Hand-over after the visit to the state railway's overhaul works.

They want a floor track, a powered seventh axis that carries a six-axis arm along a row of stands, to lift axle boxes and brake parts. They buy by tender. With our integrators we expect 120 tracks a year.

**Work**
- Arm, tool and part together weigh 1,500 kg.
- Top speed is 1.5 m/s. Working stroke is at least 2.7 m, covered in 3.5 s.
- Stops repeat within 0.1 mm.
- Life is ten years of 4,000 h, at 40 moves an hour.

**The arm**
- It stands on three M24 bolts, equally spaced on a 500 mm circle, with 30 mm locating sleeves. Its cables come up through the middle.
- Working moment is 10 kN m, and its base may then tilt 0.5 mrad. An emergency stop gives 37 kN m.
- Its cables are up to 25 mm thick, with 60 mm plugs already fitted.

**The place**
- The bay is 6.8 m by 1.15 m. The floor is out by up to 10 mm either way.
- The arm's mounting face may be 550 mm above the floor at most, and nothing on the track higher than 1.0 m.
- The crane lifts 2.5 t.
- The hall is dry, with steel dust and swarf.
- Connections on the moving part need a cover against falling swarf, open to a hand from the side. Fitters will lean on it: 500 N at the top.

**Supply and safety**
- The customer's cabinet has a 400 V amplifier for a 6 kW motor and a two-channel stop circuit. The track runs inside the arm's fence.
- A loaded runaway at full speed must be stopped by the track itself, even with the motor still pushing.

**Upkeep and price**
- Oil or grease is filled once a month at most.
- The tender wants guide and drive wear parts that more than one maker can supply.
- We must bid under €32,000, without arm and cabinet.

## Design

**What has to move, and what hits it**

With a carriage of about 680 kg, the moving mass is 2,180 kg. At 1.5 m/s² a 2.7 m move takes 2.7/1.5 + 1 = 2.8 s. The motor's rotor and the gearbox's sun shaft feel like another 395 kg at the track, so this takes 2,575 × 1.5 = 3.9 kN, or 4.2 kN with friction.

The arm's emergency stop is the worst structural load short of a crash. On a three-point base it pulls one bolt with 2/3 × 37/0.25 = 99 kN, less 5 kN of weight: 94 kN. Across rails 730 mm apart it loads one rail with 37/0.73 = 51 kN.

**Sharing out six metres**

Hollow section is sold in 6 m lengths, and the bay takes one. Arm, drive and cable end stand in line on a carriage 2,160 mm long, which keeps the track narrow. Between the buffers 2,994 mm of travel remains, and 2,774 mm between the limit sensors.

**A bed the crane can lift**

A 40 mm bed plate, 6 m by 0.87 m, would weigh 1.6 t before anything stands on it, and bend about fifteen times as much as beams. Two 200 x 150 x 10 tubes of S355 weigh 0.6 t. With feet every 1,070 mm, a beam sags 0.08 mm under 24 kN at mid-span (FL³/48EI, I = 35 million mm⁴).

Only pads on the beams are milled, which serves the price. The welded bed is stress-relieved, then the seats for rails and rack are milled in one set-up.

Each of twelve feet has an M24 levelling screw and two M16 studs. The sole is clamped between nuts, so it holds against lift as well. It can go down 12 mm before the lower nuts meet the floor plate.

**Guides that others also make**

Two size 45 profile rails to ISO 12090-1 carry three narrow ball blocks each. The arm stands between the two front pairs, 530 mm apart. On the worst block the working moment gives 10/0.53/2 = 9.4 kN when it acts along the track and 10/0.73 × 395/530 = 10.2 kN across it, so √(9.4² + 10.2²) = 13.9 kN in the worst oblique pose. With 5.5 kN of the arm's weight and 1.1 kN of the carriage that makes 20.5 kN. With 77 kN dynamic rating per 100 km, life is (77/20.5)³ × 100 = 5,300 km before preload. Ten years need 4,300 km.

Wedges push both rails and the near blocks against milled shoulders. The far blocks have side play until screwed down, so the two rails cannot fight.

**Rack instead of screw, drive upright**

A ball screw with 40 mm lead would turn at 2,250 rpm. With a 45 mm core, held at both ends over 3.6 m, it whirls at about 960 rpm. A rack has no such limit, and it comes in metre lengths.

From pinion to encoder cap the drive is 595 mm long, and the beams leave 520 mm between them. It therefore stands upright through the deck, with its top 889 mm above the floor. The rack lies along the near beam, teeth toward the middle, under a folded cover.

A 20-tooth pinion of 10 mm pitch moves 200 mm a turn. Through 10:1, 4,500 rpm gives 1.5 m/s. The 6 kW motor's 12.7 N m becomes 3.9 kN at the rack, and its 32 N m peak 9.7 kN. The 4.2 kN is needed for a second at a time, with a move every 90 s.

The gearbox is rated 450 N m against a peak of 310, and the pinion 11 kN against 9.7. The output bearings allow 2.0 kN m of tilt; I estimate 1.8 at peak. The 25 N m motor brake holds 25 × 10/0.0318 = 7.9 kN.

Tooth play of 0.02 mm, set at the tightest place of the stroke, and the gearbox's 2 arcmin, another 0.02 mm, lose 0.04 mm on reversal there, and somewhat more elsewhere. That leaves room to save a linear scale and use the motor's absolute encoder, which also serves the price.

**A stiff seat at 484 mm**

The carriage is a 35 mm S235 plate. Making it 60 mm would add 350 kg to the moving mass; two S355 ribs welded below, 80 wide and 70 deep, add 43 kg. Their ends step down to 22 mm to pass over the rack cover.

Three solid S355 pedestals raise the arm 90 mm, with ground fitting plates on top. Each M24 is preloaded to 230 kN against the 94 kN pull.

**Stopping without the motor's help**

Full speed carries ½ × 2,575 × 1.5² = 2.9 kJ, and a motor still pushing adds 9.7 kN × 0.1 m = 1.0 kJ. Two hydraulic buffers at each end take 6.0 kJ over 100 mm, at 36 kN each. A plain elastic block of the same stroke and energy would peak at 60 kN. Buffers of 60 mm would leave 240 mm more travel, but take 3.6 kJ against 3.5, with room for only about 110 kg more moving mass.

**Dust, cables and oil**

Bellows cover the rails. The middle stays an open trough for the cable chain, so cables can be reached without taking the covers off. The chain has a 100 mm lane for the arm's cables, which pass under a beam, up through the trough, along the chain, through hangers below the deck and up between the pedestals.

The junction box and the opening where cables enter the deck sit under a roof on four posts, with side openings 460 by 302 mm. The motor's plugs stand outside that roof, so a hood of 6 mm plate is folded over the drive. With sides 540 mm deep and a top only 308 mm wide, one piece would strike the press at its last top bend, so two halves are folded and welded along the middle of the top. It is 300 mm long, open at both ends for a hand and for air, and held to the deck by four screws. Its top is 934 mm above the floor. A pump with a 0.5 l reservoir feeds six blocks and a felt wheel that oils the rack. At 0.7 cm³ a cycle and one cycle an hour, it lasts 700 h.

**Making 120 a year**

No press tool or mould pays at this number. Tubes and bars are sawn, plates laser- or plasma-cut, sheets folded, and milling goes mainly into seats and fits. Sheet parts therefore have straight bends and plain holes.

**Assembly and service**

The bed is levelled first. Trough, rails and rack follow, then the blocks, carriage, drive, end plates, bellows, guard, cables and the motor's hood. With the hood off, drive and felt wheel each slide 15 mm out of mesh and lift out upward, leaving the carriage in place.

**Check against the brief**

- Load and speed: met, but 1.5 m/s is the motor's full rated speed, with no reserve.
- Stroke: met, 2,774 mm against 2,700. Move time: met, 2.8 s against 3.5.
- Repeatability: to be tested; 0.04 mm of lost motion calculated at the tightest place.
- Life: to be tested. The guides reach 5,300 km by calculation against 4,300, before preload; rack, chain and bellows are not calculated. The effect of preload and these three lives must be worked out before release.
- Arm's bolts, sleeves and cable way: met, with three M24 threads on a 500 mm circle, 30 mm recesses and a 130 mm hole in the deck between them.
- Tilt: to be tested; I estimate 0.3 mrad.
- Emergency stop: to be tested. I estimate 195 MPa in the beam wall above the feet and 200 MPa at the rib roots. S235 would yield at 235 MPa in the wall and 215 MPa in the ribs' 70 mm bar. Thin margins are the price of a light bed and a low seat, but those are too thin, so beams and ribs are of S355, which yields at 355 and 325 MPa in these thicknesses.
- Cables: met for room, with 28 mm of height under the ribs; bending is to be tested, since the chain's 160 mm radius is only 6.4 times the thickness of a 25 mm cable. The arm's maker must first state their least bending radius; if it is above 160 mm, the chain has to be changed. Plugs: to be tested. The chain's links open, and its end brackets are open above: closed frames would leave 35 mm of height over their combs, and 60 mm plugs would have to come off there. The plugs have 80 mm under the beam and 100 mm in the grommet and the deck's window. With the hangers off, the ribs leave 289 − 167 = 122 mm above the trough, but the plugs' way past the ribs has to be tried.
- Size: met, 6,082 by 1,020 mm in a bay of 6,800 by 1,150. Mounting face: met, 484 mm against 550. Highest point: met, 934 mm against 1,000.
- Uneven floor: met, 12 mm down and more up, against 10 either way.
- Crane: about 2 t estimated; to be weighed.
- Dust: to be tested; the open trough will collect swarf, and how often it needs cleaning is still to be settled with the customer.
- Cover: met against swarf at the junction box, the cable opening and the motor's plugs; the deck covers the sensors' plugs. The oil distributor and the felt wheel's oil fitting stand uncovered and need a cover too, unless the customer, still to be asked, means plugs only. One post alone sees 18 MPa under 500 N, but the posts' 8 mm shoes and the 2 mm roof sheet aren't shown to bear it and have yet to be calculated. The hood sees 500 × 302/4/1,800 = 21 MPa with 500 N on the middle of its top, and 250 × 537/1,800 = 75 MPa when they push it sideways, even if its feet give like hinges. Whether the motor stays cool enough under it is to be tested. The pump's plug, 15 mm thick, hangs 10 mm off the middle of the pump's 80 by 75 mm housing, which reaches at least 40 − 10 − 7.5 = 22.5 mm past it and so covers it; whether the housing bears 500 N is to be tested.
- Supply and stop circuit: met with the 400 V, 6 kW motor and its brake.
- Runaway: to be tested for the stop, missed for the drive's ratings. By calculation the buffers stop the carriage, 6.0 kJ against 2.9 + 1.0 = 3.9. At the buffers' full force it slows at (72 − 9.7)/2.575 = 24 m/s², and the pinion carries 9.7 + 0.395 × 24 = 19 kN, above its 11 kN rating. Whether the drive and the arm's seat survive is to be tested: 1,500 kg at 24 m/s² push with 36 kN, which a metre up is about the moment of the emergency stop. The limit sensors trip only 110 mm before contact, while peak braking from full speed needs 300 mm, so the buffers are part of the stop. The 19 kN also tilt the gearbox's output bearings with 1.8 × 19/9.7 = 3.5 kN m, above the 2.0 allowed, so pinion, rack and gearbox must be chosen by their emergency ratings, the gearbox for tilt as well as torque.
- Monthly filling: to be tested, since the oil need is assumed; the makers of blocks and rack must give the real one.
- Second sources: met in dimensions for rails, blocks, rack and the pinion's ISO 9409 flange; purchasing must confirm.
- Price: not costed, so a bid under €32,000 isn't shown to be possible; parts and hours must be priced before we tender. Milled pads on stock tube, the missing scale and the absence of tooling serve it.

Two smaller trade-offs remain. The ribs pass the rack cover by only 4.3 mm, so the cover must be fitted straight. The roof's upright corners, the hood's cut edges and the trough ends need dressing by hand.

The model that follows doesn't yet have a pinion, rack and gearbox chosen for the runaway, and that holds up its release. So do the effect of preload and the lives of rack, chain and bellows, still to be worked out, and the open question of a cover for the oil connections.

design.py (build123d, millimetres) builds the pieces and their assembly, and ends with product, the parts list, where each made piece names the folder of its shop programs. Its other words: bodies: what moves as one, the first standing still; joins: how the copies of a body hold; joints: a tree, each at 0 in the pose drawn; stops: copies that meet at the end of a range; couples: gears, screws, belts and cables; cables: drawn only; order: each copy with the way it comes from, and how far; show: about six seconds of the product at work; stands: false if it is held, hung or bolted down; mounted: what a wall, door or bench holds; slings: cloth or cord fast to two bodies; carries: the load of its use; yearly: how many are made in a year; spec: the ratings, loads, sizes and flows of such a product; drives: what moves each axis; tools: tool points with their payload; unit: two parts of one bought reducer or screw. Part 1 of 3:

FILE: design.py
"""Floor track (seventh axis) for an industrial robot: 6 m bed, rack and pinion, two rails under bellows."""

import math
from collections import namedtuple

from build123d import *


UP, DOWN, AHEAD, BACK, FAR, NEAR = (0, 0, 1), (0, 0, -1), (1, 0, 0), (-1, 0, 0), (0, 1, 0), (0, -1, 0)
SIDES = (-1, 1)
ON_FLOOR = (Align.CENTER, Align.CENTER, Align.MIN)
HANGING = (Align.CENTER, Align.CENTER, Align.MAX)
PITCH = {5: 0.8, 6: 1, 8: 1.25, 10: 1.5, 12: 1.75, 16: 2, 24: 3}
CLEAR = {5: 5.5, 6: 6.6, 8: 9, 10: 11, 12: 13.5, 16: 18}
CBORE = {6: (11, 6.5), 10: (18, 11)}
SINK = {5: 11.6, 6: 13.9, 8: 18.4}
LEAD_IN = 0.5
BREAK, FINE_BREAK, TORCH_BREAK = 0.5, 0.3, 1  # chamfers on the cut edges that a hand meets: plate; sheet, grooves and counterbores; plasma-cut plate, whose edge strays more

# Bed
BED_L = 6000
BEAM_W, BEAM_H, BEAM_WALL, BEAM_R = 150, 200, 10, 16  # hollow section EN 10210
BEAM_Y, BEAM_Z, CAP_T = 335, 80, 20
BEAM_L, BEAM_TOP = BED_L - 2 * CAP_T, BEAM_Z + BEAM_H
BEAM_IN, BEAM_OUT, BEAM_MID = BEAM_Y - BEAM_W / 2, BEAM_Y + BEAM_W / 2, BEAM_Z + BEAM_H / 2
CROSS_W, CROSS_H, CROSS_WALL, CROSS_Z = 120, 50, 5, 85
RISER_H, RISER_TAP = 30, 12  # square bar
RISER_Z = CROSS_Z + CROSS_H

# Feet
FEET, FOOT_PITCH = 6, 1070
SOLE_L, SOLE_W, SOLE_T, SOLE_Z = 260, 90, 25, 40
GUSSET_T, GUSSET_H, GUSSET_TOP, GUSSET_TOE, GUSSET_EYE, GUSSET_EYE_AT = 20, 120, 30, 12, 22, (34, 35)
JACK_OUT, JACK_L, STUD_X, STUD_L, STUD_Z = 48, 120, 60, 160, 3  # once level, the sole is clamped between two nuts on each stud
FLOOR_L, FLOOR_W, FLOOR_T, FLOOR_R, FLOOR_OUT = 470, 130, 20, 12, 35
ANCHOR_D, ANCHOR_AT = 22, (195, 28)  # for M20 chemical anchors, set on site

# Profile rail and block, size 45 (ISO 12090-1)
RAIL_Y, RAIL_W, RAIL_H, RAIL_PITCH, RAIL_SCREWS, RAIL_END = 365, 45, 38, 105, 57, 22.5
RAIL_BORE, RAIL_CBORE, RAIL_CAP_T, RAIL_CAP_TIGHT = 14, (20, 17), 4, 0.1
RAIL_FLANK = ((21.5, 0), (22.5, 1), (22.5, 11), (16, 16), (16, 21), (22.5, 27), (22.5, 33), (18, 38))
RAIL_X = [RAIL_PITCH * (k - RAIL_SCREWS // 2) for k in range(RAIL_SCREWS)]
BLOCK_W, BLOCK_H, BLOCK_L, BLOCK_BODY, BLOCK_LIFT, BLOCK_HOLES, BLOCK_TAP = 86, 70, 139, 97, 9.5, 60, 17
BLOCK_X, BLOCK_PLAY, NIPPLE_DROP, NIPPLE_L = (-820, 460, 990), 0.05, 19, 14

# Pads, measured outward from the rail's centre
PAD_L, PAD_T, PAD_SEAT, PAD_OUT, RAIL_PAD_W, RACK_PAD_W = 19 * RAIL_PITCH, 20, 15, 35, 90, 160
PAD_X = (-PAD_L, 0, PAD_L)  # three lengths a beam, welded end to end
GUTTER_IN, GUTTER_OUT, GUTTER_Z, WEDGE_ANGLE = -21.5, -36, 8, 30
WEDGE_L, WEDGE_W, WEDGE_H, WEDGE_Z, WEDGE_Y = 40, 20, 12, 10, -30.5
WEDGE_X = [k * RAIL_PITCH for k in (-7.5, -2.5, 2.5, 7.5)]
WEDGE_SLOPE = math.tan(math.radians(WEDGE_ANGLE))
WEDGE_FOOT = -GUTTER_OUT - RAIL_W / 2 + (WEDGE_Z - GUTTER_Z) * WEDGE_SLOPE
RAIL_Z = BEAM_TOP + PAD_SEAT

# Rack and pinion: module 3, helical, 10 mm pitch along the rack
MODULE, TOOTH_PITCH, PRESSURE, BACKLASH = 3, 10, 20, 0.02  # the mesh screw sets this play at the tightest place of the stroke
HELIX = math.acos(MODULE * math.pi / TOOTH_PITCH)
FACE_PRESSURE = math.atan(math.tan(math.radians(PRESSURE)) / math.cos(HELIX))
RACK_L, RACK_W, RACK_HOLE_Y, RACK_HOLE_PITCH, RACK_CBORE, RACK_PIN_X = 1000, 29, 9, 125, (15, 9), 465
RACK_X = [RACK_L * k for k in range(-2, 3)]
RACK_HOLE_X = [RACK_HOLE_PITCH * (k - 3.5) for k in range(8)]
PITCH_LINE, MESH_Z = -BEAM_IN + RACK_W - MODULE, RAIL_Z + RACK_W / 2
PINION_TEETH, PINION_FACE, PINION_NECK, PINION_HUB, PINION_FLANGE, FELT_TEETH = 20, 30, (46, 10), 62, 14, 18
PINION_R, FELT_R = (n * TOOTH_PITCH / math.tau for n in (PINION_TEETH, FELT_TEETH))
PINION_Z = MESH_Z - PINION_FACE / 2
COVER_L, COVER_GAP, COVER_T, COVER_HOLE_X = 1970, 5, 2, (-900, -300, 300, 900)
COVER_Y, COVER_FOOT, COVER_WEB, COVER_LIP, COVER_H = -281, 12, 14, 53, 29
COVER_X = [k * (COVER_L + COVER_GAP) for k in (-1, 0, 1)]

# Trough
SHEET_T, RUNWAY_Y, RUNWAY_W, TROUGH_NEAR, TROUGH_FAR = 2, 85, 260, -235, 257
SHEET_EDGE, SHEET_GAP, SHEET_HOLE_Y = 45, 1, 110
MID_SHEET_L, END_SHEET_L = 1310, 1660
CROSS_X = sorted({s * x for s in SIDES for x in (0, MID_SHEET_L / 2, MID_SHEET_L, MID_SHEET_L + END_SHEET_L / 2, MID_SHEET_L + END_SHEET_L - SHEET_EDGE)})
RUNWAY_Z = RISER_Z + RISER_H + SHEET_T

# End plates and buffers
END_W, END_TOP, END_T, END_R, EAR_Y, NOTCH_Z, NOTCH_R = 870, 450, 25, 10, 190, 150, 30  # C45 plate, bought quenched and tempered
END_BOLTS = (55, 52)
POST_Y, POST_Z, POST_W, POST_WALL, POST_R, POST_L = 250, 367, 60, 4, 6, 286
FLANGE_W, FLANGE_H, FLANGE_T, FLANGE_HOLE_Z, TIP_T = 80, 100, 20, 20, 4
BUFFER_D, BUFFER_L, BUFFER_STROKE = 50, 103, 100
DAMPER_D, DAMPER_L, DAMPER_FOOT, DAMPER_ROD, DAMPER_GUIDE = 45, 183, (51, 12), 14, 25  # inside the post
BUFFER_FORCE = 36000  # N: 3.0 kJ over the stroke; 285 MPa in the end plate, beside its inner top screw, and 120 MPa in the beam's cap
POST_TIP = BED_L / 2 - FLANGE_T - POST_L - TIP_T

# Carriage
CAR_FRONT, CAR_REAR, CAR_W, CAR_T, CAR_NOTCH, CAR_NOSE = 1160, -1000, 870, 35, 70, 290
CAR_SEAT, CAR_SEAT_Y, CAR_SEAT_FREE = 6, RAIL_Y - BLOCK_W / 2, 2  # the near blocks are wedged against their seat's shoulder, the far ones stand free of it
BLOCK_WEDGE_Y = -RAIL_Y - BLOCK_W / 2
CAR_Z = RAIL_Z + BLOCK_H - CAR_SEAT
DECK = CAR_Z + CAR_T
ROBOT_X, ROBOT_PCD, ROBOT_HOLE = 855, 500, 130
SEAT_H, SEAT_T, SEAT_HOLE, SEAT_SCREW = 90, 5.5, 31, 35
PEDESTAL_W, PEDESTAL_H, PEDESTAL_BOLTS, PEDESTAL_PILOT = 100, SEAT_H - SEAT_T, 32, (40, 4)
# A robot's emergency stop, 37 kN m, pulls 94 kN on one pedestal: its M24 10.9 is preloaded to 230 kN, its four M16 to 400 kN
ROBOT_BOLT, ROBOT_TAP, SLEEVE_RECESS = 24, 54, (30, 8)
RIB_X, RIB_W, RIB_H, RIB_L, RIB_BELLY, RIB_END, RIB_ROOT = (540, 975), 80, 70, 620, 430, 22, 20
SKIRT_T, SKIRT_TOP, SKIRT_HOLE_Z, SKIRT_HOLE_X = 2, DECK - 4, DECK - 13, [485 * k for k in range(-2, 3)]
PEDESTAL_AT = [(ROBOT_X + ROBOT_PCD / 2 * math.cos(a), ROBOT_PCD / 2 * math.sin(a)) for a in map(math.radians, (30, 150, 270))]
STRIKER_L, STRIKER_H, STRIKER_T, STRIKER_HOLE = 70, 55, 10, 22
TRAVEL = (-(POST_TIP - BUFFER_L) - CAR_REAR + STRIKER_T, POST_TIP - BUFFER_L - CAR_FRONT - STRIKER_T)

# Drive
DRIVE_X, DRIVE_Y = 130, PITCH_LINE + PINION_R
DRIVE_L, DRIVE_W, DRIVE_T, DRIVE_R, DRIVE_SLOTS, DRIVE_SLOT = 250, 210, 18, 6, (105, 83), (22, 14)
OPENING_D, MESH_IN = 148, 15  # the pinion goes down beside the rack cover, then into mesh
GEAR_RIM, GEAR_FLANGE, GEAR_SPIGOT, GEAR_SPIGOT_L, GEAR_PCD, GEAR_BOLTS, GEAR_RATIO = 179, 10, 140, 30, 168, 12, 10
GEAR_FOOT, GEAR_BODY, GEAR_RING, GEAR_NECK, GEAR_H, ADAPTER_W = (150, 35), 130, (55, 110), 127, 187, 135
OUTPUT_D, OUTPUT_FACE, OUTPUT_PCD, OUTPUT_PILOT, OUTPUT_TAP, OUTPUT_DOWEL = 100, 38, 80, (50, 5), 14, (8, 20)  # flange ISO 9409-1-80-11-M8
DOWEL_PLAY, DOWEL_DRIFT = 0.02, 5  # the dowel's play in the output flange; the hole under it in the pinion, for air and a drift
GEAR_Z = DECK + DRIVE_T
PINION_L = GEAR_Z - OUTPUT_FACE - PINION_Z
MOTOR_W, MOTOR_FLANGE, MOTOR_SPIGOT, MOTOR_PCD, MOTOR_BODY, MOTOR_CAP, MOTOR_L = 130, 12, 110, 145, 240, 96, 290
MOTOR_SHAFT, MOTOR_SHAFT_L, POWER_Z, ENCODER_Z, PLUG_L = 28, 55, 205, 265, 40
MOTOR_Z = GEAR_Z + GEAR_H
HOOD_X, HOOD_Y, HOOD_L, HOOD_W, HOOD_H, HOOD_T, HOOD_FOOT, HOOD_HOLE = 90, -168, 300, 308, 540, 6, 34, (120, 172)  # over the motor and its plugs
ADJUSTER_L, ADJUSTER_W, ADJUSTER_H, ADJUSTER_HOLE, ADJUSTER_AXIS = 70, 25, 25, 23, 14
PUSH_L, ADJUSTER_GAPS, THRUST_Y = (60, 120), (24, 85), -226

# Felt wheel: it hangs from a holder on the deck, and lifts out with it once the thrust screw is run back
FELT_X, FELT_Y, FELT_OPENING = 297, PITCH_LINE + FELT_R, 70
HOLDER_W, HOLDER_L, HOLDER_T, HOLDER_HOLE, HOLDER_SLOT = 80, 140, 8, 56, (11, 6.6)
PIN_D, PIN_TIGHT, PIN_COLLAR, PIN_JOURNAL, PIN_PLAY, PIN_TAIL, PIN_TAP, PIN_BORE_D, PIN_CROSS_D = 20, 0.04, (24, 3), 12, 0.25, 3, 10, 9, 3
PIN_Z, ELBOW_Z = DECK + HOLDER_T + PIN_COLLAR[1], 13
PIN_HEAD = PIN_Z - PINION_Z - PINION_FACE - PIN_PLAY
CLIP_D, CLIP_T, CLIP_OUT = 9, 1.1, 18.8  # DIN 6799
PIN_CLIP = PIN_HEAD + PINION_FACE + 2 * PIN_PLAY
PIN_L = PIN_CLIP + CLIP_T + PIN_TAIL

# Bellows
BELLOWS_W, BELLOWS_Z, BELLOWS_H, FOLDS, FOLD_DEPTH, FOLD_WALL, BELLOWS_END = 140, 303, 76, 80, 26, 1.5, 1
FRAME_T, FRAME_OPENING, FRAME_HOLE_Y, FRAME_HOLE_Z = 3, (90, 42), 58, DECK - 7
NOTCH_FRONT, NOTCH_REAR = CAR_FRONT - CAR_NOTCH, CAR_REAR + CAR_NOTCH

# Guard
GUARD_X, GUARD_PITCH, GUARD_POST, GUARD_RAIL, GUARD_WALL, GUARD_R, GUARD_H, SILL_Z = -640, 520, 60, 50, 3, 5, 428, 43
SHOE_L, SHOE_T, SHOE_HOLE = 100, 8, 52
ROOF_W, ROOF_T, ROOF_SKIRT = 630, 2, 58
HEM_R, HEM_LEG = 1, 10
GUARD_POST_L = GUARD_H - SHOE_T - ROOF_T
GUARD_FRONT = GUARD_X + (GUARD_PITCH + GUARD_POST) / 2

# Lubrication
PUMP_Y, PUMP_Z, PUMP_W, PUMP_D, PUMP_H, PUMP_BACK, PUMP_HOLE_Z, PUMP_HOLE_Y, PUMP_PORT = -298, 545, 80, 75, 150, 4, 88, 23, 10
PUMP_STUB, PUMP_GAUGE = 14, (60, 14)
PUMP_PLATE_W, PUMP_PLATE_H, PUMP_PLATE_T, PUMP_PLATE_Y = 105, 205, 8, 8
MANIFOLD_X, MANIFOLD_Y, MANIFOLD_L, MANIFOLD_W, MANIFOLD_H, MANIFOLD_HOLE, PORT_PITCH, PORT_L = -170, 10, 116, 30, 20, 51, 13, 10
GROOVE_W, GROOVE_DEPTH, GROOVE_X, GROOVE_ENDS, GROOVE_R, FELT_GROOVE, DROP_D, TUBE_D = 10, 10, -95, (-360, 640), 20, (270, -295), 16, 4
TUBE_SHIFT, TUBE_PAST, SEAL_H, SEAL_TIGHT = 2.3, 3, 6, 1.3  # a tube's place in its groove and drop; the plug that seals the drop

# Cable chain
CHAIN_W, CHAIN_H, CHAIN_R, CHAIN_PITCH, CHAIN_BAND, CHAIN_BAR = 196, 66, 160, 62.5, 5, (46, 6)
LOWER_LINKS, BEND_LINKS, UPPER_LINKS = 19, 8, 14  # with the rear buffers pressed home the loop is 66 mm inside the end plate
DIVIDER_Y, DIVIDER = (33, 70), (20, 3)  # lanes for power, for signals, and 100 mm for the robot's cables and air
SHACKLE_BODY, SHACKLE_PIN, SHACKLE_T, PIVOT_D, PIVOT_CATCH = (-25, 65), 60, 4, 24, 0.8
COMB_L, COMB_H, COMB_PITCH, COMB_GAP = 20, 25, 15, 5
FIXED_X = -MID_SHEET_L / 2
LOOP_X = FIXED_X - SHACKLE_PIN - LOWER_LINKS * CHAIN_PITCH
TOW_X = LOOP_X + UPPER_LINKS * CHAIN_PITCH + SHACKLE_PIN
LOWER_Z = RUNWAY_Z + CHAIN_H / 2
UPPER_Z, SHELF_Z = LOWER_Z + 2 * CHAIN_R, RUNWAY_Z + 2 * CHAIN_R
TOW_T, TOW_FOOT, TOW_SHELF, TOW_HOLE_X, TOW_HOLE_Y, TOW_ACCESS = 6, 62, 105, 36, (-75, 0, 75), 15

# Sensors and dogs
DOG_X, DOG_Y, DOG_T, DOG_Z, DOG_TOP, DOG_FLAG, DOG_STEM, DOG_FOOT = 2545, 250, 4, 189, 312, (220, 47), 80, 48
DOG_SLOT, DOG_SLOT_Y = (46, 6.6), (213, 230)
DOG_BLOCK_L, DOG_BLOCK_W, DOG_BLOCK_T, DOG_BLOCK_HOLE = 70, 55, 20, 22
ZERO_DOG_X, ZERO_DOG_TOP = 700, 266  # inside the working stroke and below the limit sensors
DOGS_X = (-DOG_X, DOG_X, ZERO_DOG_X)
FLAG_T, FLAG_Y, FLAG_TAB, FLAG_FOLD, FLAG_BLADE, FLAG_TIP, FLAG_HOLES = 6, 208, (18, 72), (2, 32), (12, 52), 18, (34, 60)
SENSOR_D, SENSOR_L, SENSOR_GAP, LIMIT_Z, ZERO_Z = 12, 70, 3, 290, 250
SENSOR_IN = sum(FLAG_BLADE) / 2

# Wiring
Lead = namedtuple("Lead", "d lane socket_x socket finish")
POWER, ENCODER = Lead(14, 10, -90, 32, "orange rubber"), Lead(8, 44, -150, 20, "green rubber")
EARTH, SIGNAL = Lead(6, 24, -250, None, "yellow rubber"), Lead(8, 58, -200, 20, "grey rubber")
LEADS = (POWER, ENCODER, EARTH, SIGNAL)
# The robot's own harness passes with its plugs: under a beam, up through this grommet, along the chain, down the deck's window, through the hangers and up between the pedestals
HARNESS = Lead(99, 125, -420, None, None)
WINDOW_X, WINDOW = -815, (100, 180, 15)
GROMMET_WALL, SOCKET_Z, LANE_Z, BEND_R = 3, 46, 269, 50
PANEL_X, PANEL_L, PANEL_Z, PANEL_H, PANEL_T, PANEL_HOLE = -170, 240, 15, 130, 3, (95, 125)
HANGER_X, HANGER_Y, HANGER_W, HANGER_L, HANGER_H, HANGER_T, HANGER_EAR, HANGER_HOLE = (-700, -400, 30, 420, 740), 85, 170, 25, 100, 2, 28, 103
BOX_X, BOX_Y, BOX_L, BOX_W, BOX_H, BOX_WALL, BOX_LID, BOX_LUGS = -480, 103, 80, 130, 45, 4, 10, (25, 73)
BOX_SOCKET_Y, BOX_SOCKET_Z, BOX_SOCKET_L = (-45, -15, 15, 45), 20, 12
LEAD_D, M12_L, M12_GRIP = 5, 36, 8  # plugs IEC 61076-2-101
DECK_GLANDS = ((-35, -200, 25), (-35, -110, 16))
GLAND = {16: (19, 25, 9), 25: (29, 34, 15)}  # across flats, height, bore
EARTH_X, LUG_L, LUG_T = -660, 30, 1.5

Drilled = namedtuple("Drilled", "at along d depth tap pitch through")


def tapped(size, depth, points, along=DOWN, through=False, pitch=None):
    """Tapped holes: depth is that of the full thread."""
    pitch = pitch or PITCH[size]
    return [Drilled(p, along, round(size - pitch + 0.01, 1), depth, size, pitch, through) for p in points]


def plain(d, depth, points, along=DOWN):
    """Drilled holes through a wall of that depth."""
    return [Drilled(p, along, d, depth, None, None, True) for p in points]


def facing(at, way):
    """A place whose z axis points that way."""
    return Location(Plane(at, x_dir=(0, 1, 0) if way[0] else (1, 0, 0), z_dir=way))


def drill(holes):
    """Cuts a table of holes into the part being built; under a blind thread the core runs three pitches deeper."""
    for kind in dict.fromkeys(h[2:] for h in holes):
        d, depth, tap, pitch, through = kind
        with Locations(*[facing(h.at, [-v for v in h.along]) for h in holes if h[2:] == kind]):
            Cylinder((tap or d) / 2, depth, align=HANGING, mode=Mode.SUBTRACT)
            if not through:
                Cylinder(d / 2, depth + 3 * pitch, align=HANGING, mode=Mode.SUBTRACT)


def corners(x, y, z=None):
    return [(a * x, b * y) if z is None else (a * x, b * y, z) for a in SIDES for b in SIDES]


def on_circle(pcd, z=None):
    """Four places on the diagonals of a bolt circle."""
    return corners(pcd / math.sqrt(8), pcd / math.sqrt(8), z)


def around(pcd, count, z):
    return [(pcd / 2 * math.cos(a), pcd / 2 * math.sin(a), z) for a in (k * math.tau / count for k in range(count))]


def folded(points, t):
    """The section of a sheet along a mid-line with square bends, inner radius t."""
    path = [Vector(*p) for p in points]
    ways = [(b - a).normalized() for a, b in zip(path, path[1:])]
    lefts = [Vector(-w.Y, w.X) * (t / 2) for w in ways]
    shifts = [lefts[0], *(a + b for a, b in zip(lefts, lefts[1:])), lefts[-1]]
    with BuildSketch() as section:
        with BuildLine():
            Polyline(*(p + s for p, s in zip(path, shifts)), *[p - s for p, s in zip(path, shifts)][::-1], close=True)
        make_face()
        for p, s, a, b in zip(path[1:], shifts[1:], ways, ways[1:]):
            inward = s * a.cross(b).Z
            fillet(section.vertices().sort_by_distance(p - inward)[0], 2 * t)
            fillet(section.vertices().sort_by_distance(p + inward)[0], t)
    return section.sketch


def tube(w, h, wall, length, r=None, plane=Plane.XY, holes=()):
    """A length of hollow section, centred on its origin."""
    r = r or 2 * wall
    with BuildPart() as part:
        with BuildSketch(plane):
            RectangleRounded(w, h, r)
            RectangleRounded(w - 2 * wall, h - 2 * wall, r - wall, mode=Mode.SUBTRACT)
        extrude(amount=length / 2, both=True)
        drill(holes)
    return part.part


def plate(length, width, t, r, holes=()):
    with BuildPart() as part:
        with BuildSketch():
            RectangleRounded(length, width, r)
        extrude(amount=t)
        drill(holes)
    return part.part


def turned(*profile):
    """A solid of revolution about z from (radius, z) corners."""
    with BuildPart() as part:
        with BuildSketch(Plane.XZ):
            Polygon(*profile, align=None)
        revolve(axis=Axis.Z)
    return part.part


# ---- Bed weldment ----

# Relief holes let the taps run out under the pads; one in the underside vents and drains the beam
BEAM_HOLES = (plain(14, BEAM_WALL, [(x, RAIL_Y - BEAM_Y, BEAM_H / 2) for x in RAIL_X])
              + plain(8, BEAM_WALL, [(c + x, RAIL_Y - BEAM_Y + WEDGE_Y, BEAM_H / 2) for c in PAD_X for x in WEDGE_X])
              + plain(8, BEAM_WALL, [(0, 0, -BEAM_H / 2)], UP))
FAR_BEAM_HOLES = (BEAM_HOLES + tapped(6, BEAM_WALL, [(x + s * DOG_BLOCK_HOLE, -BEAM_W / 2, DOG_Z - DOG_BLOCK_T / 2 - BEAM_MID) for x in DOGS_X for s in SIDES], FAR, True)
                  + tapped(8, BEAM_WALL, [(PANEL_X + s * PANEL_HOLE[0], BEAM_W / 2, PANEL_HOLE[1] - BEAM_MID) for s in SIDES], NEAR, True))
CAP_HOLES = tapped(16, CAP_T, corners(*END_BOLTS, CAP_T), through=True)
CROSS_HOLES = plain(8, CROSS_WALL, [(0, 0, -CROSS_H / 2)], UP)  # vent
RISER_HOLES = tapped(6, RISER_TAP, [(k * SHEET_EDGE, 0, RISER_H / 2) for k in (-1, 0, 1)])
SOLE_HOLES = tapped(24, SOLE_T, [(0, JACK_OUT - SOLE_W / 2, SOLE_T)], through=True) + plain(CLEAR[16], SOLE_T, [(s * STUD_X, JACK_OUT - SOLE_W / 2, SOLE_T) for s in SIDES])
FLOOR_HOLES = tapped(16, FLOOR_T, [(s * STUD_X, JACK_OUT - FLOOR_OUT, FLOOR_T) for s in SIDES], through=True)
DOWEL_HOLE = 7.98


def make_near_beam():
    return tube(BEAM_W, BEAM_H, BEAM_WALL, BEAM_L, BEAM_R, Plane.YZ, BEAM_HOLES)


def make_far_beam():
    return tube(BEAM_W, BEAM_H, BEAM_WALL, BEAM_L, BEAM_R, Plane.YZ, FAR_BEAM_HOLES)


def make_beam_cap():
    return plate(BEAM_W, BEAM_H, CAP_T, BEAM_R, CAP_HOLES)


def make_cross_member():
    return tube(CROSS_W, CROSS_H, CROSS_WALL, 2 * BEAM_IN, plane=Plane.XZ, holes=CROSS_HOLES)


def make_riser():
    with BuildPart() as part:
        Box(CROSS_W, RISER_H, RISER_H)
        drill(RISER_HOLES)
    return part.part


def pad_holes(centre=None):
    """A rail pad's tapped holes; with its place along the beam, those of a rack pad."""
    holes = tapped(12, PAD_SEAT, [(x, 0, PAD_SEAT) for x in RAIL_X if abs(x) < PAD_L / 2], through=True)
    holes += tapped(6, GUTTER_Z, [(x, WEDGE_Y, GUTTER_Z) for x in WEDGE_X], through=True)
    if centre is not None:
        here = lambda lengths, places: [c + x - centre for c in lengths for x in places if abs(c + x - centre) < PAD_L / 2]
        rack_y = BEAM_IN - RACK_HOLE_Y - RAIL_Y
        holes += tapped(8, PAD_SEAT, [(x, rack_y, PAD_SEAT) for x in here(RACK_X, RACK_HOLE_X)], through=True)
        holes += plain(DOWEL_HOLE, PAD_SEAT, [(x, rack_y, PAD_SEAT) for x in here(RACK_X, (-RACK_PIN_X, RACK_PIN_X))])
        holes += tapped(5, 11, [(x, -COVER_Y - RAIL_Y, PAD_T) for x in here(COVER_X, COVER_HOLE_X)])
    return holes


def pad(width, centre=None):
    """Flat bar with the rail's seat and shoulder, the sloped gutter for its wedges and, if wide, the rack's seat."""
    inner, rack = PAD_OUT - width, BEAM_IN - RAIL_Y
    edge = [(inner, PAD_T)] if centre is None else [(rack, PAD_T), (rack, PAD_SEAT), (inner, PAD_SEAT)]
    with BuildPart() as part:
        with BuildSketch(Plane.YZ):
            Polygon((inner, 0), (PAD_OUT, 0), (PAD_OUT, PAD_T), (RAIL_W / 2, PAD_T), (RAIL_W / 2, PAD_SEAT), (GUTTER_IN, PAD_SEAT), (GUTTER_IN, GUTTER_Z),
                    (GUTTER_OUT, GUTTER_Z), (GUTTER_OUT - (PAD_T - GUTTER_Z) * WEDGE_SLOPE, PAD_T), *edge, align=None)
        extrude(amount=PAD_L / 2, both=True)
        drill(pad_holes(centre))
    return part.part


def make_rail_pad():
    return pad(RAIL_PAD_W)


def make_front_rack_pad():
    return pad(RACK_PAD_W, PAD_X[0])


def make_middle_rack_pad():
    return pad(RACK_PAD_W, PAD_X[1])


def make_rear_rack_pad():
    return pad(RACK_PAD_W, PAD_X[2])


def make_foot_sole():
    return plate(SOLE_L, SOLE_W, SOLE_T, 2, SOLE_HOLES)


def make_foot_gusset():
    with BuildPart() as part:
        with BuildSketch() as outline:
            Polygon((0, 0), (SOLE_W - 2, 0), (SOLE_W - 2, GUSSET_TOE), (GUSSET_TOP, GUSSET_H), (0, GUSSET_H), align=None)
            fillet(outline.vertices().sort_by_distance((GUSSET_TOP, GUSSET_H))[0], 15)
            with Locations(GUSSET_EYE_AT):
                Circle(GUSSET_EYE / 2, mode=Mode.SUBTRACT)
        extrude(amount=GUSSET_T)
    return part.part


def make_floor_plate():
    with BuildPart() as part:
        with BuildSketch():
            RectangleRounded(FLOOR_L, FLOOR_W, FLOOR_R)
            with Locations(*[(s * ANCHOR_AT[0], ANCHOR_AT[1]) for s in SIDES]):
                Circle(ANCHOR_D / 2, mode=Mode.SUBTRACT)
        extrude(amount=FLOOR_T)
        chamfer(part.edges().group_by(Axis.Z)[-1], BREAK)
        drill(FLOOR_HOLES)
    return part.part


# ---- Trough, rack cover, dogs and socket panel ----

TROUGH_LINE = [(TROUGH_NEAR - RUNWAY_Y, SHEET_T / 2 - RISER_H), ((SHEET_T - RUNWAY_W) / 2, SHEET_T / 2 - RISER_H), ((SHEET_T - RUNWAY_W) / 2, SHEET_T / 2),
               ((RUNWAY_W - SHEET_T) / 2, SHEET_T / 2), ((RUNWAY_W - SHEET_T) / 2, SHEET_T / 2 - RISER_H), (TROUGH_FAR - RUNWAY_Y, SHEET_T / 2 - RISER_H)]
COVER_LINE = [(-COVER_FOOT, COVER_T / 2), (COVER_WEB, COVER_T / 2), (COVER_WEB, COVER_H + COVER_T / 2), (COVER_LIP, COVER_H + COVER_T / 2)]
FEED_HOLES = [(lead.socket_x + MID_SHEET_L / 2, lead.lane - RUNWAY_Y, lead.d + 1 + 2 * GROMMET_WALL) for lead in (*LEADS, HARNESS)]
COVER_HOLES = [(x, 0, CLEAR[5]) for x in COVER_HOLE_X]
PANEL_HOLES = ([(lead.socket_x - PANEL_X, SOCKET_Z - PANEL_Z, lead.socket + 0.5 if lead.socket else CLEAR[6]) for lead in LEADS]
               + [(s * PANEL_HOLE[0], PANEL_HOLE[1] - PANEL_Z, CLEAR[8]) for s in SIDES])


def sheet_holes(length):
    return [(k * (length / 2 - SHEET_EDGE), s * SHEET_HOLE_Y, CLEAR[6]) for k in (-1, 0, 1) for s in SIDES]


def strip(line, t, length, holes=()):
    """Sheet folded along x, with round holes (x, y, d) cut along z."""
    with BuildPart() as part:
        with BuildSketch(Plane.YZ):
            add(folded(line, t))
        extrude(amount=length / 2, both=True)
        for x, y, d in holes:
            with Locations((x, y)):
                Hole(d / 2)
    return part.part


def make_end_trough():
    return strip(TROUGH_LINE, SHEET_T, END_SHEET_L - SHEET_GAP, sheet_holes(END_SHEET_L))


def make_middle_trough():
    return strip(TROUGH_LINE, SHEET_T, MID_SHEET_L - SHEET_GAP, sheet_holes(MID_SHEET_L))


def make_feed_trough():
    return strip(TROUGH_LINE, SHEET_T, MID_SHEET_L - SHEET_GAP, sheet_holes(MID_SHEET_L) + FEED_HOLES)


def make_rack_cover():
    return strip(COVER_LINE, COVER_T, COVER_L, COVER_HOLES)


DOG_LINE = [(-DOG_FOOT, DOG_T / 2), (DOG_T / 2, DOG_T / 2)]


def dog_plate(top, flag=None):
    """An upright on a slotted foot; y = 0 is the face that the sensor sees."""
    with BuildPart() as part:
        add(strip([*DOG_LINE, (DOG_T / 2, top - DOG_Z)], DOG_T, DOG_STEM))
        if flag:
            with BuildSketch(Plane.XZ):
                with Locations((0, top - DOG_Z)):
                    RectangleRounded(*flag, DOG_T, align=(Align.CENTER, Align.MAX))
            extrude(amount=-DOG_T)
        with BuildSketch():
            with Locations(*[(0, y - DOG_Y) for y in DOG_SLOT_Y]):
                SlotOverall(*DOG_SLOT)
        extrude(amount=DOG_T, mode=Mode.SUBTRACT)
    return part.part


def make_dog():
    """Its flag trips the limit sensor 110 mm before the buffer, and still has 10 mm to go when that is pressed home."""
    return dog_plate(DOG_TOP, DOG_FLAG)


def make_zero_dog():
    return dog_plate(ZERO_DOG_TOP)


DOG_BLOCK_HOLES = (tapped(6, DOG_BLOCK_T, [(0, y - BEAM_IN, 0) for y in DOG_SLOT_Y], through=True)
                   + plain(CLEAR[6], DOG_BLOCK_W, [(s * DOG_BLOCK_HOLE, 0, -DOG_BLOCK_T / 2) for s in SIDES], NEAR))


def make_dog_block():
    with BuildPart() as part:
        Box(DOG_BLOCK_L, DOG_BLOCK_W, DOG_BLOCK_T, align=(Align.CENTER, Align.MAX, Align.MAX))
        drill(DOG_BLOCK_HOLES)
    return part.part


def make_socket_panel():
    with BuildPart() as part:
        with BuildSketch():
            RectangleRounded(PANEL_L, PANEL_H, 8, align=(Align.CENTER, Align.MIN))
            for x, y, d in PANEL_HOLES:
                with Locations((x, y)):
                    Circle(d / 2, mode=Mode.SUBTRACT)
        extrude(amount=PANEL_T)
    return part.part


# ---- Guides ----

WEDGE_SECTION = [(0, 0), (0, WEDGE_H), (-WEDGE_W, WEDGE_H), (-WEDGE_W, (WEDGE_W - WEDGE_FOOT) / WEDGE_SLOPE), (-WEDGE_FOOT, 0)]
WEDGE_HOLE_Y = WEDGE_Y + RAIL_W / 2


def make_rail_wedge():
    """Drawn down the gutter's slope by its screw, it pushes a rail or guide block against its shoulder"""
    with BuildPart() as part:
        with BuildSketch(Plane.YZ):
            Polygon(*WEDGE_SECTION, align=None)
        extrude(amount=WEDGE_L / 2, both=True)
        with Locations((0, WEDGE_HOLE_Y, WEDGE_H)):
            CounterBoreHole(CLEAR[6] / 2, CBORE[6][0] / 2, CBORE[6][1])
    return part.part


def rail_section(play=0):
    with BuildSketch() as section:
        Polygon(*RAIL_FLANK, *[(-y, z) for y, z in RAIL_FLANK[::-1]], align=None)
        if play:
            offset(amount=play, kind=Kind.INTERSECTION)
    return section.sketch


def make_rail():
    with BuildPart() as part:
        with BuildSketch(Plane.YZ):
            add(rail_section())
        extrude(amount=RAIL_X[-1] + RAIL_END, both=True)
        with Locations(*[(x, 0, RAIL_H) for x in RAIL_X]):
            CounterBoreHole(RAIL_BORE / 2, RAIL_CBORE[0] / 2, RAIL_CBORE[1], RAIL_H)
    return part.part


def make_rail_cap():
    r = (RAIL_CBORE[0] + RAIL_CAP_TIGHT) / 2
    return turned((0, 0), (0, -RAIL_CAP_T), (r - LEAD_IN, -RAIL_CAP_T), (r, LEAD_IN - RAIL_CAP_T), (r, 0))


BLOCK_TAPS = tapped(10, BLOCK_TAP, corners(BLOCK_HOLES / 2, BLOCK_HOLES / 2, BLOCK_H), through=True)


def make_guide_block():
    """Steel body, ball return caps, end seals and the oil fitting."""
    with BuildPart() as part:
        for length, inset in ((BLOCK_BODY, 0), (BLOCK_L - 6, 1), (BLOCK_L, 2)):
            with Locations((0, 0, BLOCK_LIFT)):
                Box(length, BLOCK_W - 2 * inset, BLOCK_H - BLOCK_LIFT - 3 * inset, align=ON_FLOOR)
        with BuildSketch(Plane.YZ):
            add(rail_section(BLOCK_PLAY))
        extrude(amount=BLOCK_L, both=True, mode=Mode.SUBTRACT)
        with BuildSketch(facing((BLOCK_L / 2, 0, BLOCK_H - NIPPLE_DROP), AHEAD)):
            RegularPolygon(5, 6, major_radius=False)
            Circle(TUBE_D / 2, mode=Mode.SUBTRACT)
        extrude(amount=NIPPLE_L)
        drill(BLOCK_TAPS)
    return part.part


# ---- Rack, pinion and felt wheel ----

def make_rack():
    """Back face on y = 0; the ends follow the helix, so that segments butt in a tooth gap."""
    line, flank, lean = RACK_W - MODULE, math.tan(FACE_PRESSURE), RACK_W / 2 * math.tan(HELIX)
    half, root = TOOTH_PITCH / 4 - BACKLASH / 4, line - 1.25 * MODULE
    tooth = [(half + 1.25 * MODULE * flank, root), (half - MODULE * flank, RACK_W), (MODULE * flank - half, RACK_W), (-half - 1.25 * MODULE * flank, root)]
    teeth = [(RACK_L / 2 - (k + 0.5) * TOOTH_PITCH + x, y) for k in range(RACK_L // TOOTH_PITCH) for x, y in tooth]
    with BuildPart() as part:
        with BuildSketch(Plane((lean, 0, 0))):
            Polygon((-RACK_L / 2, root), (-RACK_L / 2, 0), (RACK_L / 2, 0), (RACK_L / 2, root), *teeth, align=None)
        extrude(amount=RACK_W / math.cos(HELIX), dir=(-math.sin(HELIX), 0, math.cos(HELIX)))
        with Locations(*[(x, RACK_HOLE_Y, RACK_W) for x in RACK_HOLE_X]):
            CounterBoreHole(CLEAR[8] / 2, RACK_CBORE[0] / 2, RACK_CBORE[1], RACK_W)
        drill(plain(8, RACK_W, [(s * RACK_PIN_X, RACK_HOLE_Y, RACK_W) for s in SIDES]))
    return part.part


def helical_teeth(teeth, backlash):
    """Left-hand involute teeth from z = 0; at half the face one tooth points to -y."""
    r = teeth * TOOTH_PITCH / math.tau
    base, root, tip = r * math.cos(FACE_PRESSURE), r - 1.25 * MODULE, r + MODULE
    involute = lambda q: math.tan(a := math.acos(min(base / q, 1))) - a
    half = lambda q: (TOOTH_PITCH / 4 - backlash / 4) / r + involute(r) - involute(q)
    polar = lambda q, a: (q * math.cos(a), q * math.sin(a))
    twist = PINION_FACE * math.tan(HELIX) / r
    radii = [root, *(max(base, root) + (tip - max(base, root)) * (k / 6) ** 2 for k in range(1, 7))]
    with BuildSketch() as outline:
        with BuildLine():
            for k in range(teeth):
                a, step = twist / 2 - math.pi / 2 + k * math.tau / teeth, math.tau / teeth
                Spline(*[polar(q, a - half(q)) for q in radii])
                ThreePointArc(polar(tip, a - half(tip)), polar(tip, a), polar(tip, a + half(tip)))
                Spline(*[polar(q, a + half(q)) for q in radii])
                ThreePointArc(polar(root, a + half(root)), polar(root, a + step / 2), polar(root, a + step - half(root)))
        make_face()
    return Solid.extrude_linear_with_rotation(outline.face(), (0, 0, 0), (0, 0, PINION_FACE), -math.degrees(twist))


def make_pinion():
    """Teeth, neck and flange in one; a pilot centres it on the gearbox's output flange, and a dowel, pressed in down to a shoulder, clocks it."""
    neck, hub, rim, pilot, under = PINION_NECK[0] / 2, PINION_HUB / 2, OUTPUT_D / 2, OUTPUT_PILOT[0] / 2 - 0.01, PINION_L - PINION_FLANGE
    waist, top = PINION_FACE + PINION_NECK[1], PINION_L + OUTPUT_PILOT[1]
    dowel_at, *screws_at = around(OUTPUT_PCD, GEAR_BOLTS, PINION_L)
    with BuildPart() as part:
        add(helical_teeth(PINION_TEETH, BACKLASH))
        add(turned((0, 0), (neck, 0), (neck, waist), (hub, waist + hub - neck), (hub, under), (rim, under), (rim, PINION_L),
                   (pilot, PINION_L), (pilot, top - LEAD_IN), (pilot - LEAD_IN, top), (0, top)))
        drill(plain(CLEAR[8], PINION_FLANGE, screws_at) + plain(DOWEL_HOLE, OUTPUT_DOWEL[1] / 2, [dowel_at]) + plain(DOWEL_DRIFT, PINION_FLANGE, [dowel_at]))
    return part.part


def make_felt_wheel():
    with BuildPart() as part:
        add(helical_teeth(FELT_TEETH, 2 * BACKLASH))
        Hole(PIN_JOURNAL / 2 + 0.1)
    return part.part


PIN_OIL = PIN_HEAD + PINION_FACE / 5
PIN_PORT = tapped(10, PIN_TAP, [(0, 0, 0)], pitch=1)
PIN_CROSS_HOLES = plain(PIN_CROSS_D, PIN_JOURNAL, [(0, -PIN_JOURNAL / 2, -PIN_OIL)], FAR)
HOLDER_HOLES = plain(PIN_D, HOLDER_T, [(0, 0, HOLDER_T)])
HOLDER_SLOTS = [(0, MESH_IN / 2 + s * HOLDER_HOLE) for s in SIDES]


def make_felt_wheel_pin():
    """Pressed into its holder up to the collar. Oil enters at the top and leaves by the cross hole inside the felt"""
    with BuildPart() as part:
        Cylinder((PIN_D + PIN_TIGHT) / 2, PIN_HEAD, align=HANGING)
        chamfer(part.edges().sort_by(Axis.Z)[0], LEAD_IN)
        Cylinder(PIN_COLLAR[0] / 2, PIN_COLLAR[1], align=HANGING)
        Cylinder(PIN_JOURNAL / 2, PIN_L, align=HANGING)
        rims = part.edges().filter_by(GeomType.CIRCLE).group_by(Axis.Z)
        chamfer(rims[0] + rims[-1], LEAD_IN)
        with BuildSketch(Plane.XY.offset(-PIN_CLIP)):
            Circle(PIN_JOURNAL / 2)
            Circle(CLIP_D / 2, mode=Mode.SUBTRACT)
        extrude(amount=-CLIP_T - 0.05, mode=Mode.SUBTRACT)
        drill(PIN_PORT + plain(PIN_BORE_D, PIN_OIL + PIN_CROSS_D, [(0, 0, 0)]) + PIN_CROSS_HOLES)
    return part.part


def make_felt_wheel_holder():
    """Covers the deck's opening; its slots set the felt's mesh"""
    with BuildPart() as part:
        with BuildSketch():
            with Locations((0, MESH_IN / 2)):
                RectangleRounded(HOLDER_W, HOLDER_L, DRIVE_R)
            with Locations(*HOLDER_SLOTS):
                SlotOverall(*HOLDER_SLOT, rotation=90, mode=Mode.SUBTRACT)
        extrude(amount=HOLDER_T)
        drill(HOLDER_HOLES)
    return part.part


# ---- End stops ----

END_HOLES = (plain(CLEAR[16], END_T, [(s * BEAM_Y + y, BEAM_MID + z, END_T) for s in SIDES for y, z in corners(*END_BOLTS)])
             + plain(CLEAR[12], END_T, [(y, POST_Z + z, END_T) for y, z in corners(POST_Y, FLANGE_HOLE_Z)])
             + tapped(5, 11, [(s * RAIL_Y + k * FRAME_HOLE_Y, FRAME_HOLE_Z, 0) for s in SIDES for k in SIDES], UP))
FLANGE_TAPS = tapped(12, FLANGE_T, [(0, s * FLANGE_HOLE_Z, FLANGE_T) for s in SIDES], through=True)
FLANGE_SINKS = plain(CLEAR[8], FLANGE_T, [(0, 0, FLANGE_T)])
STRIKER_HOLES = plain(CLEAR[6], STRIKER_T, [(s * STRIKER_HOLE, (STRIKER_H - CAR_T) / 2, STRIKER_T) for s in SIDES])


def end_outline():
    """Cut down between the two ears that carry the buffers."""
    with BuildSketch() as outline:
        with Locations((0, BEAM_Z)):
            Rectangle(END_W, END_TOP - BEAM_Z, align=(Align.CENTER, Align.MIN))
        with Locations((0, NOTCH_Z)):
            Rectangle(2 * EAR_Y, END_TOP, align=(Align.CENTER, Align.MIN), mode=Mode.SUBTRACT)
        fillet(outline.vertices().group_by(Axis.Y)[1], NOTCH_R)
        rows = outline.vertices().group_by(Axis.Y)
        fillet(rows[0] + rows[-1], END_R)
    return outline.sketch


def make_end_plate():
    with BuildPart() as part:
        extrude(end_outline(), amount=END_T)
        chamfer(part.edges().filter_by(Axis.Z, reverse=True), BREAK)
        drill(END_HOLES)
    return part.part


def make_post_flange():
    with BuildPart() as part:
        add(plate(FLANGE_W, FLANGE_H, FLANGE_T, 5, FLANGE_TAPS))
        with Locations(*[h.at for h in FLANGE_SINKS]):
            CounterSinkHole(CLEAR[8] / 2, SINK[8] / 2, counter_sink_angle=90)
    return part.part


def make_buffer_post():
    return tube(POST_W, POST_W, POST_WALL, POST_L, POST_R)


def make_post_tip():
    return plate(POST_W, POST_W, TIP_T, POST_R, plain(BUFFER_D + 2, TIP_T, [(0, 0, TIP_T)]))


DAMPER_TAPS = tapped(8, 14, [(0, 0, 0)], UP)


def make_buffer_cylinder():
    """Oil cylinder with its return spring; z = 0 bears on the post's flange"""
    with BuildPart() as part:
        Cylinder(DAMPER_D / 2, DAMPER_L, align=ON_FLOOR)
        Cylinder(DAMPER_FOOT[0] / 2, DAMPER_FOOT[1], align=ON_FLOOR)
        chamfer(part.edges().sort_by(Axis.Z)[0], 2 * LEAD_IN)
        drill(DAMPER_TAPS + plain(DAMPER_ROD + 2 * RUN, DAMPER_GUIDE + BUFFER_STROKE, [(0, 0, DAMPER_L)]))
    return part.part


def make_buffer():
    """The buffer's plunger: its head runs into the post."""
    with BuildPart() as part:
        with Locations((0, 0, DAMPER_L + BUFFER_STROKE)):
            Cylinder(BUFFER_D / 2, POST_L + TIP_T + BUFFER_L - DAMPER_L - BUFFER_STROKE, align=ON_FLOOR)
            Cylinder(DAMPER_ROD / 2, BUFFER_STROKE + DAMPER_GUIDE, align=HANGING)
        fillet(part.edges().sort_by(Axis.Z)[-1], 5)
    return part.part


def make_striker():
    with BuildPart() as part:
        Box(STRIKER_L, STRIKER_H, STRIKER_T, align=ON_FLOOR)
        with Locations(*[h.at for h in STRIKER_HOLES]):
            CounterSinkHole(CLEAR[6] / 2, SINK[6] / 2, counter_sink_angle=90)
    return part.part


# ---- Carriage ----

ADJUSTERS = [Pos(DRIVE_X, DRIVE_Y + DRIVE_W / 2 + ADJUSTER_GAPS[0] + ADJUSTER_W / 2, DECK),
             Pos(DRIVE_X + DRIVE_L / 2 + ADJUSTER_GAPS[1] + ADJUSTER_W / 2, THRUST_Y, DECK) * Rot(0, 0, -90)]
ADJUSTER_SCREWS = [tuple((at * Pos(s * ADJUSTER_HOLE, 0)).position)[:2] for at in ADJUSTERS for s in SIDES]
BLOCK_SCREWS = [(c + x, s * RAIL_Y + y) for s in SIDES for c in BLOCK_X for x, y in corners(BLOCK_HOLES / 2, BLOCK_HOLES / 2)]
DRIVE_SCREWS = [(DRIVE_X + x, DRIVE_Y + y) for x, y in corners(*DRIVE_SLOTS)]
HOOD_SCREWS = [(HOOD_X + x, HOOD_Y + y) for x, y in corners(*HOOD_HOLE)]
GUARD_SCREWS = [(GUARD_X + x, y) for x, y in corners(GUARD_PITCH / 2 + SHOE_HOLE, GUARD_PITCH / 2)]
TOW_SCREWS = [(CAR_REAR + TOW_HOLE_X, RUNWAY_Y + y) for y in TOW_HOLE_Y]
MANIFOLD_SCREWS = [(MANIFOLD_X, MANIFOLD_Y + s * MANIFOLD_HOLE) for s in SIDES]
HANGER_SCREWS = [(x, HANGER_Y + s * HANGER_HOLE) for x in HANGER_X for s in SIDES]
BOX_SCREWS = [(BOX_X + x, BOX_Y + y) for x, y in corners(*BOX_LUGS)]
HOLDER_SCREWS = [(FELT_X + x, FELT_Y + y) for x, y in HOLDER_SLOTS]
PEDESTAL_SCREWS = [(a + x, b + y) for a, b in PEDESTAL_AT for x, y in corners(PEDESTAL_BOLTS, PEDESTAL_BOLTS)]
OIL_DROPS = [(x, s * RAIL_Y) for x in GROOVE_ENDS for s in SIDES]
CAR_MIDDLE = (CAR_FRONT + CAR_REAR) / 2
# The gutter for the blocks' wedges is that of the rail pads, upside down
CAR_GUTTER_IN, CAR_GUTTER_OUT, CAR_GUTTER_Z = BLOCK_WEDGE_Y + RAIL_W / 2 + GUTTER_IN, BLOCK_WEDGE_Y + RAIL_W / 2 + GUTTER_OUT, CAR_SEAT + PAD_SEAT - GUTTER_Z
CAR_ENDS = ((CAR_FRONT, NOTCH_FRONT, BACK), (CAR_REAR, NOTCH_REAR, AHEAD))
on_deck = lambda points: [(x, y, CAR_T) for x, y in points]
CAR_HOLES = (tapped(12, CAR_T, on_deck(DRIVE_SCREWS), through=True) + tapped(10, CAR_T, on_deck(GUARD_SCREWS), through=True)
             + plain(CLEAR[10], CAR_T, on_deck(BLOCK_SCREWS)) + plain(CLEAR[16], CAR_T, on_deck(PEDESTAL_SCREWS)) + plain(DROP_D, CAR_T, on_deck(OIL_DROPS))
             + tapped(8, 18, on_deck(ADJUSTER_SCREWS + TOW_SCREWS + HOOD_SCREWS)) + tapped(5, 13, on_deck(MANIFOLD_SCREWS))
             + tapped(6, 14, on_deck([*HOLDER_SCREWS, *BOX_SCREWS, (EARTH_X, EARTH.lane)]))
             + [h for x, y, d in DECK_GLANDS for h in tapped(d, CAR_T, on_deck([(x, y)]), through=True, pitch=1.5)]
             + tapped(6, 14, [(x, y, 0) for x, y in HANGER_SCREWS], UP) + tapped(6, 11, [(x, BLOCK_WEDGE_Y + WEDGE_HOLE_Y, CAR_GUTTER_Z) for x in BLOCK_X], UP))
CAR_EDGE_HOLES = [h for end, notch, way in CAR_ENDS for h in (
    tapped(6, 14, [(end, s * POST_Y + k * STRIKER_HOLE, CAR_T / 2) for s in SIDES for k in SIDES], way)
    + tapped(6, 14, [(end, FLAG_Y - y, CAR_T / 2) for y in FLAG_HOLES], way)
    + tapped(5, 11, [(notch, s * RAIL_Y + k * FRAME_HOLE_Y, FRAME_HOLE_Z - CAR_Z) for s in SIDES for k in SIDES], way))]
CAR_EDGE_HOLES += [h for s in SIDES for h in tapped(5, 12, [(CAR_MIDDLE + x, s * CAR_W / 2, SKIRT_HOLE_Z - CAR_Z) for x in SKIRT_HOLE_X], (0, -s, 0))]
PILOT_DEPTH = PEDESTAL_PILOT[1] + 1
# Oil grooves, as centre lines: straights, and quarter turns (start, end, centre)
GROOVES = [((GROOVE_X, GROOVE_R - RAIL_Y), (GROOVE_X, RAIL_Y - GROOVE_R)), ((FELT_GROOVE[0], GROOVE_R - RAIL_Y), FELT_GROOVE),
           *[((GROOVE_ENDS[0], s * RAIL_Y), (GROOVE_ENDS[1], s * RAIL_Y)) for s in SIDES]]
GROOVE_TURNS = [((x, s * (RAIL_Y - GROOVE_R)), (x + k * GROOVE_R, s * RAIL_Y), (x + k * GROOVE_R, s * (RAIL_Y - GROOVE_R)))
                for x, s, k in [*[(GROOVE_X, s, k) for s in SIDES for k in SIDES], (FELT_GROOVE[0], -1, -1)]]

def carriage_outline():
    """The plate as the torch cuts it."""
    with BuildSketch() as outline:
        with Locations((CAR_MIDDLE, 0)):
            Rectangle(CAR_FRONT - CAR_REAR, 2 * CAR_NOSE)
            Rectangle(NOTCH_FRONT - NOTCH_REAR, CAR_W)
        fillet(outline.vertices(), 3)
        with Locations((ROBOT_X, 0)):
            Circle(ROBOT_HOLE / 2, mode=Mode.SUBTRACT)
        for x, y, d in ((DRIVE_X, DRIVE_Y, OPENING_D), (FELT_X, FELT_Y, FELT_OPENING)):
            with Locations((x, y + MESH_IN / 2)):
                SlotCenterToCenter(MESH_IN, d, rotation=90, mode=Mode.SUBTRACT)
        with Locations((WINDOW_X, RUNWAY_Y)):
            RectangleRounded(*WINDOW, mode=Mode.SUBTRACT)
    return outline.sketch


def make_carriage_plate():
    with BuildPart() as part:
        extrude(carriage_outline(), amount=CAR_T)
        chamfer(part.edges().filter_by(Axis.Z, reverse=True), TORCH_BREAK)
        with BuildSketch(Plane.YZ):
            with Locations((CAR_SEAT_Y - CAR_SEAT_FREE, 0)):
                Rectangle(CAR_W / 2, CAR_SEAT, align=Align.MIN)
            Polygon((LEAD_IN - CAR_SEAT_Y, 0), (-CAR_SEAT_Y, LEAD_IN), (-CAR_SEAT_Y, CAR_SEAT), (CAR_GUTTER_IN, CAR_SEAT), (CAR_GUTTER_IN, CAR_GUTTER_Z),
                    (CAR_GUTTER_OUT, CAR_GUTTER_Z), (CAR_GUTTER_OUT - CAR_GUTTER_Z * WEDGE_SLOPE, 0), align=None)
        extrude(amount=CAR_FRONT, both=True, mode=Mode.SUBTRACT)
        with BuildSketch(Plane.XY.offset(CAR_T)):
            for a, b in GROOVES:
                SlotCenterPoint((Vector(a) + Vector(b)) / 2, b, GROOVE_W)
            for a, b, centre in GROOVE_TURNS:
                middle = Vector(centre) + (Vector(a) + Vector(b) - Vector(centre) * 2).normalized() * GROOVE_R
                SlotArc(Edge.make_three_point_arc(a, middle, b), GROOVE_W)
        extrude(amount=-GROOVE_DEPTH, mode=Mode.SUBTRACT)
        with Locations(*on_deck(BLOCK_SCREWS)):
            CounterBoreHole(CLEAR[10] / 2, CBORE[10][0] / 2, CBORE[10][1], CAR_T)
        drill(CAR_HOLES + CAR_EDGE_HOLES + plain(PEDESTAL_PILOT[0], PILOT_DEPTH, on_deck(PEDESTAL_AT)))
    return part.part


def make_carriage_rib():
    """Welded across the plate's underside; its ends are cut away over the rack cover and the dogs"""
    with BuildPart() as part:
        Box(RIB_L, RIB_W, RIB_END, align=ON_FLOOR)
        Box(RIB_BELLY, RIB_W, RIB_H, align=ON_FLOOR)
        fillet(part.edges().filter_by(Axis.Y).group_by(Axis.Z)[1].sort_by(Axis.X)[1:3], RIB_ROOT)
    return part.part


def make_side_skirt():
    """Closes the gap between the carriage's edge and the beam, from bellows to bellows; y = 0 is the line of its screws."""
    with BuildPart() as part:
        with BuildSketch():
            with Locations((0, SKIRT_TOP - SKIRT_HOLE_Z)):
                RectangleRounded(NOTCH_FRONT - NOTCH_REAR, SKIRT_TOP - BELLOWS_Z, 3, align=(Align.CENTER, Align.MAX))
        extrude(amount=SKIRT_T)
        drill(plain(CLEAR[5], SKIRT_T, [(x, 0, SKIRT_T) for x in SKIRT_HOLE_X]))
    return part.part


SEAT_HOLES = plain(CLEAR[5], SEAT_T, [(s * SEAT_SCREW, 0, SEAT_T) for s in SIDES])
PEDESTAL_FOOT_TAPS = tapped(16, 30, corners(PEDESTAL_BOLTS, PEDESTAL_BOLTS, 0), UP)
PEDESTAL_TOP_TAPS = tapped(ROBOT_BOLT, ROBOT_TAP, [(0, 0, PEDESTAL_H)]) + tapped(5, 13, [(*h.at[:2], PEDESTAL_H) for h in SEAT_HOLES])
PILOT_D = PEDESTAL_PILOT[0] - 0.04


def make_pedestal():
    """One point of the robot's three-point base: M24 on a 500 mm circle, with a recess for the locating sleeve."""
    with BuildPart() as part:
        Box(PEDESTAL_W, PEDESTAL_W, PEDESTAL_H, align=ON_FLOOR)
        Cylinder(PILOT_D / 2, PEDESTAL_PILOT[1], align=HANGING)
        chamfer(part.edges().sort_by(Axis.Z)[0], LEAD_IN)
        drill(plain(*SLEEVE_RECESS, [(0, 0, PEDESTAL_H)]))
        chamfer(part.edges().filter_by(GeomType.CIRCLE).sort_by(Axis.Z)[-1], LEAD_IN)
        drill(PEDESTAL_FOOT_TAPS + PEDESTAL_TOP_TAPS)
    return part.part


def make_robot_seat():
    """Fitting plate: the three are ground to bring the robot's base level with the rails."""
    with BuildPart() as part:
        add(plate(PEDESTAL_W, PEDESTAL_W, SEAT_T, 2, plain(SEAT_HOLE, SEAT_T, [(0, 0, SEAT_T)])))
        with Locations(*[h.at for h in SEAT_HOLES]):
            CounterSinkHole(CLEAR[5] / 2, SINK[5] / 2, counter_sink_angle=90)
    return part.part


DRIVE_HOLES = tapped(6, DRIVE_T, around(GEAR_PCD, GEAR_BOLTS, DRIVE_T), through=True)
DRIVE_BORE = GEAR_SPIGOT + 0.04


def make_drive_plate():
    """Takes the gearbox's 140 mm spigot; its slots let the mesh be set."""
    with BuildPart() as part:
        with BuildSketch():
            RectangleRounded(DRIVE_L, DRIVE_W, DRIVE_R)
            Circle(DRIVE_BORE / 2, mode=Mode.SUBTRACT)
            with Locations(*corners(*DRIVE_SLOTS)):
                SlotOverall(*DRIVE_SLOT, rotation=90, mode=Mode.SUBTRACT)
        extrude(amount=DRIVE_T)
        chamfer(part.edges().filter_by(GeomType.CIRCLE).group_by(Axis.Z)[-1].sort_by(SortBy.RADIUS)[-1], LEAD_IN)
        for k in (0, -1):
            chamfer(part.faces().sort_by(Axis.Z)[k].outer_wire().edges(), BREAK)
        drill(DRIVE_HOLES)
    return part.part


ADJUSTER_HOLES = (plain(CLEAR[8], ADJUSTER_H, [(s * ADJUSTER_HOLE, 0, ADJUSTER_H) for s in SIDES])
                  + tapped(10, ADJUSTER_W, [(0, ADJUSTER_W / 2, ADJUSTER_AXIS)], NEAR, True))


def make_adjusting_block():
    with BuildPart() as part:
        Box(ADJUSTER_L, ADJUSTER_W, ADJUSTER_H, align=ON_FLOOR)
        drill(ADJUSTER_HOLES)
    return part.part


def make_bellows_frame():
    with BuildPart() as part:
        with BuildSketch() as outline:
            Rectangle(BELLOWS_W, DECK - BELLOWS_Z, align=(Align.CENTER, Align.MIN))
            Rectangle(*FRAME_OPENING, align=(Align.CENTER, Align.MIN), mode=Mode.SUBTRACT)
            fillet(outline.vertices(), 2)
            with Locations(*[(s * FRAME_HOLE_Y, FRAME_HOLE_Z - BELLOWS_Z) for s in SIDES]):
                Circle(CLEAR[5] / 2, mode=Mode.SUBTRACT)
        extrude(amount=FRAME_T)
    return part.part
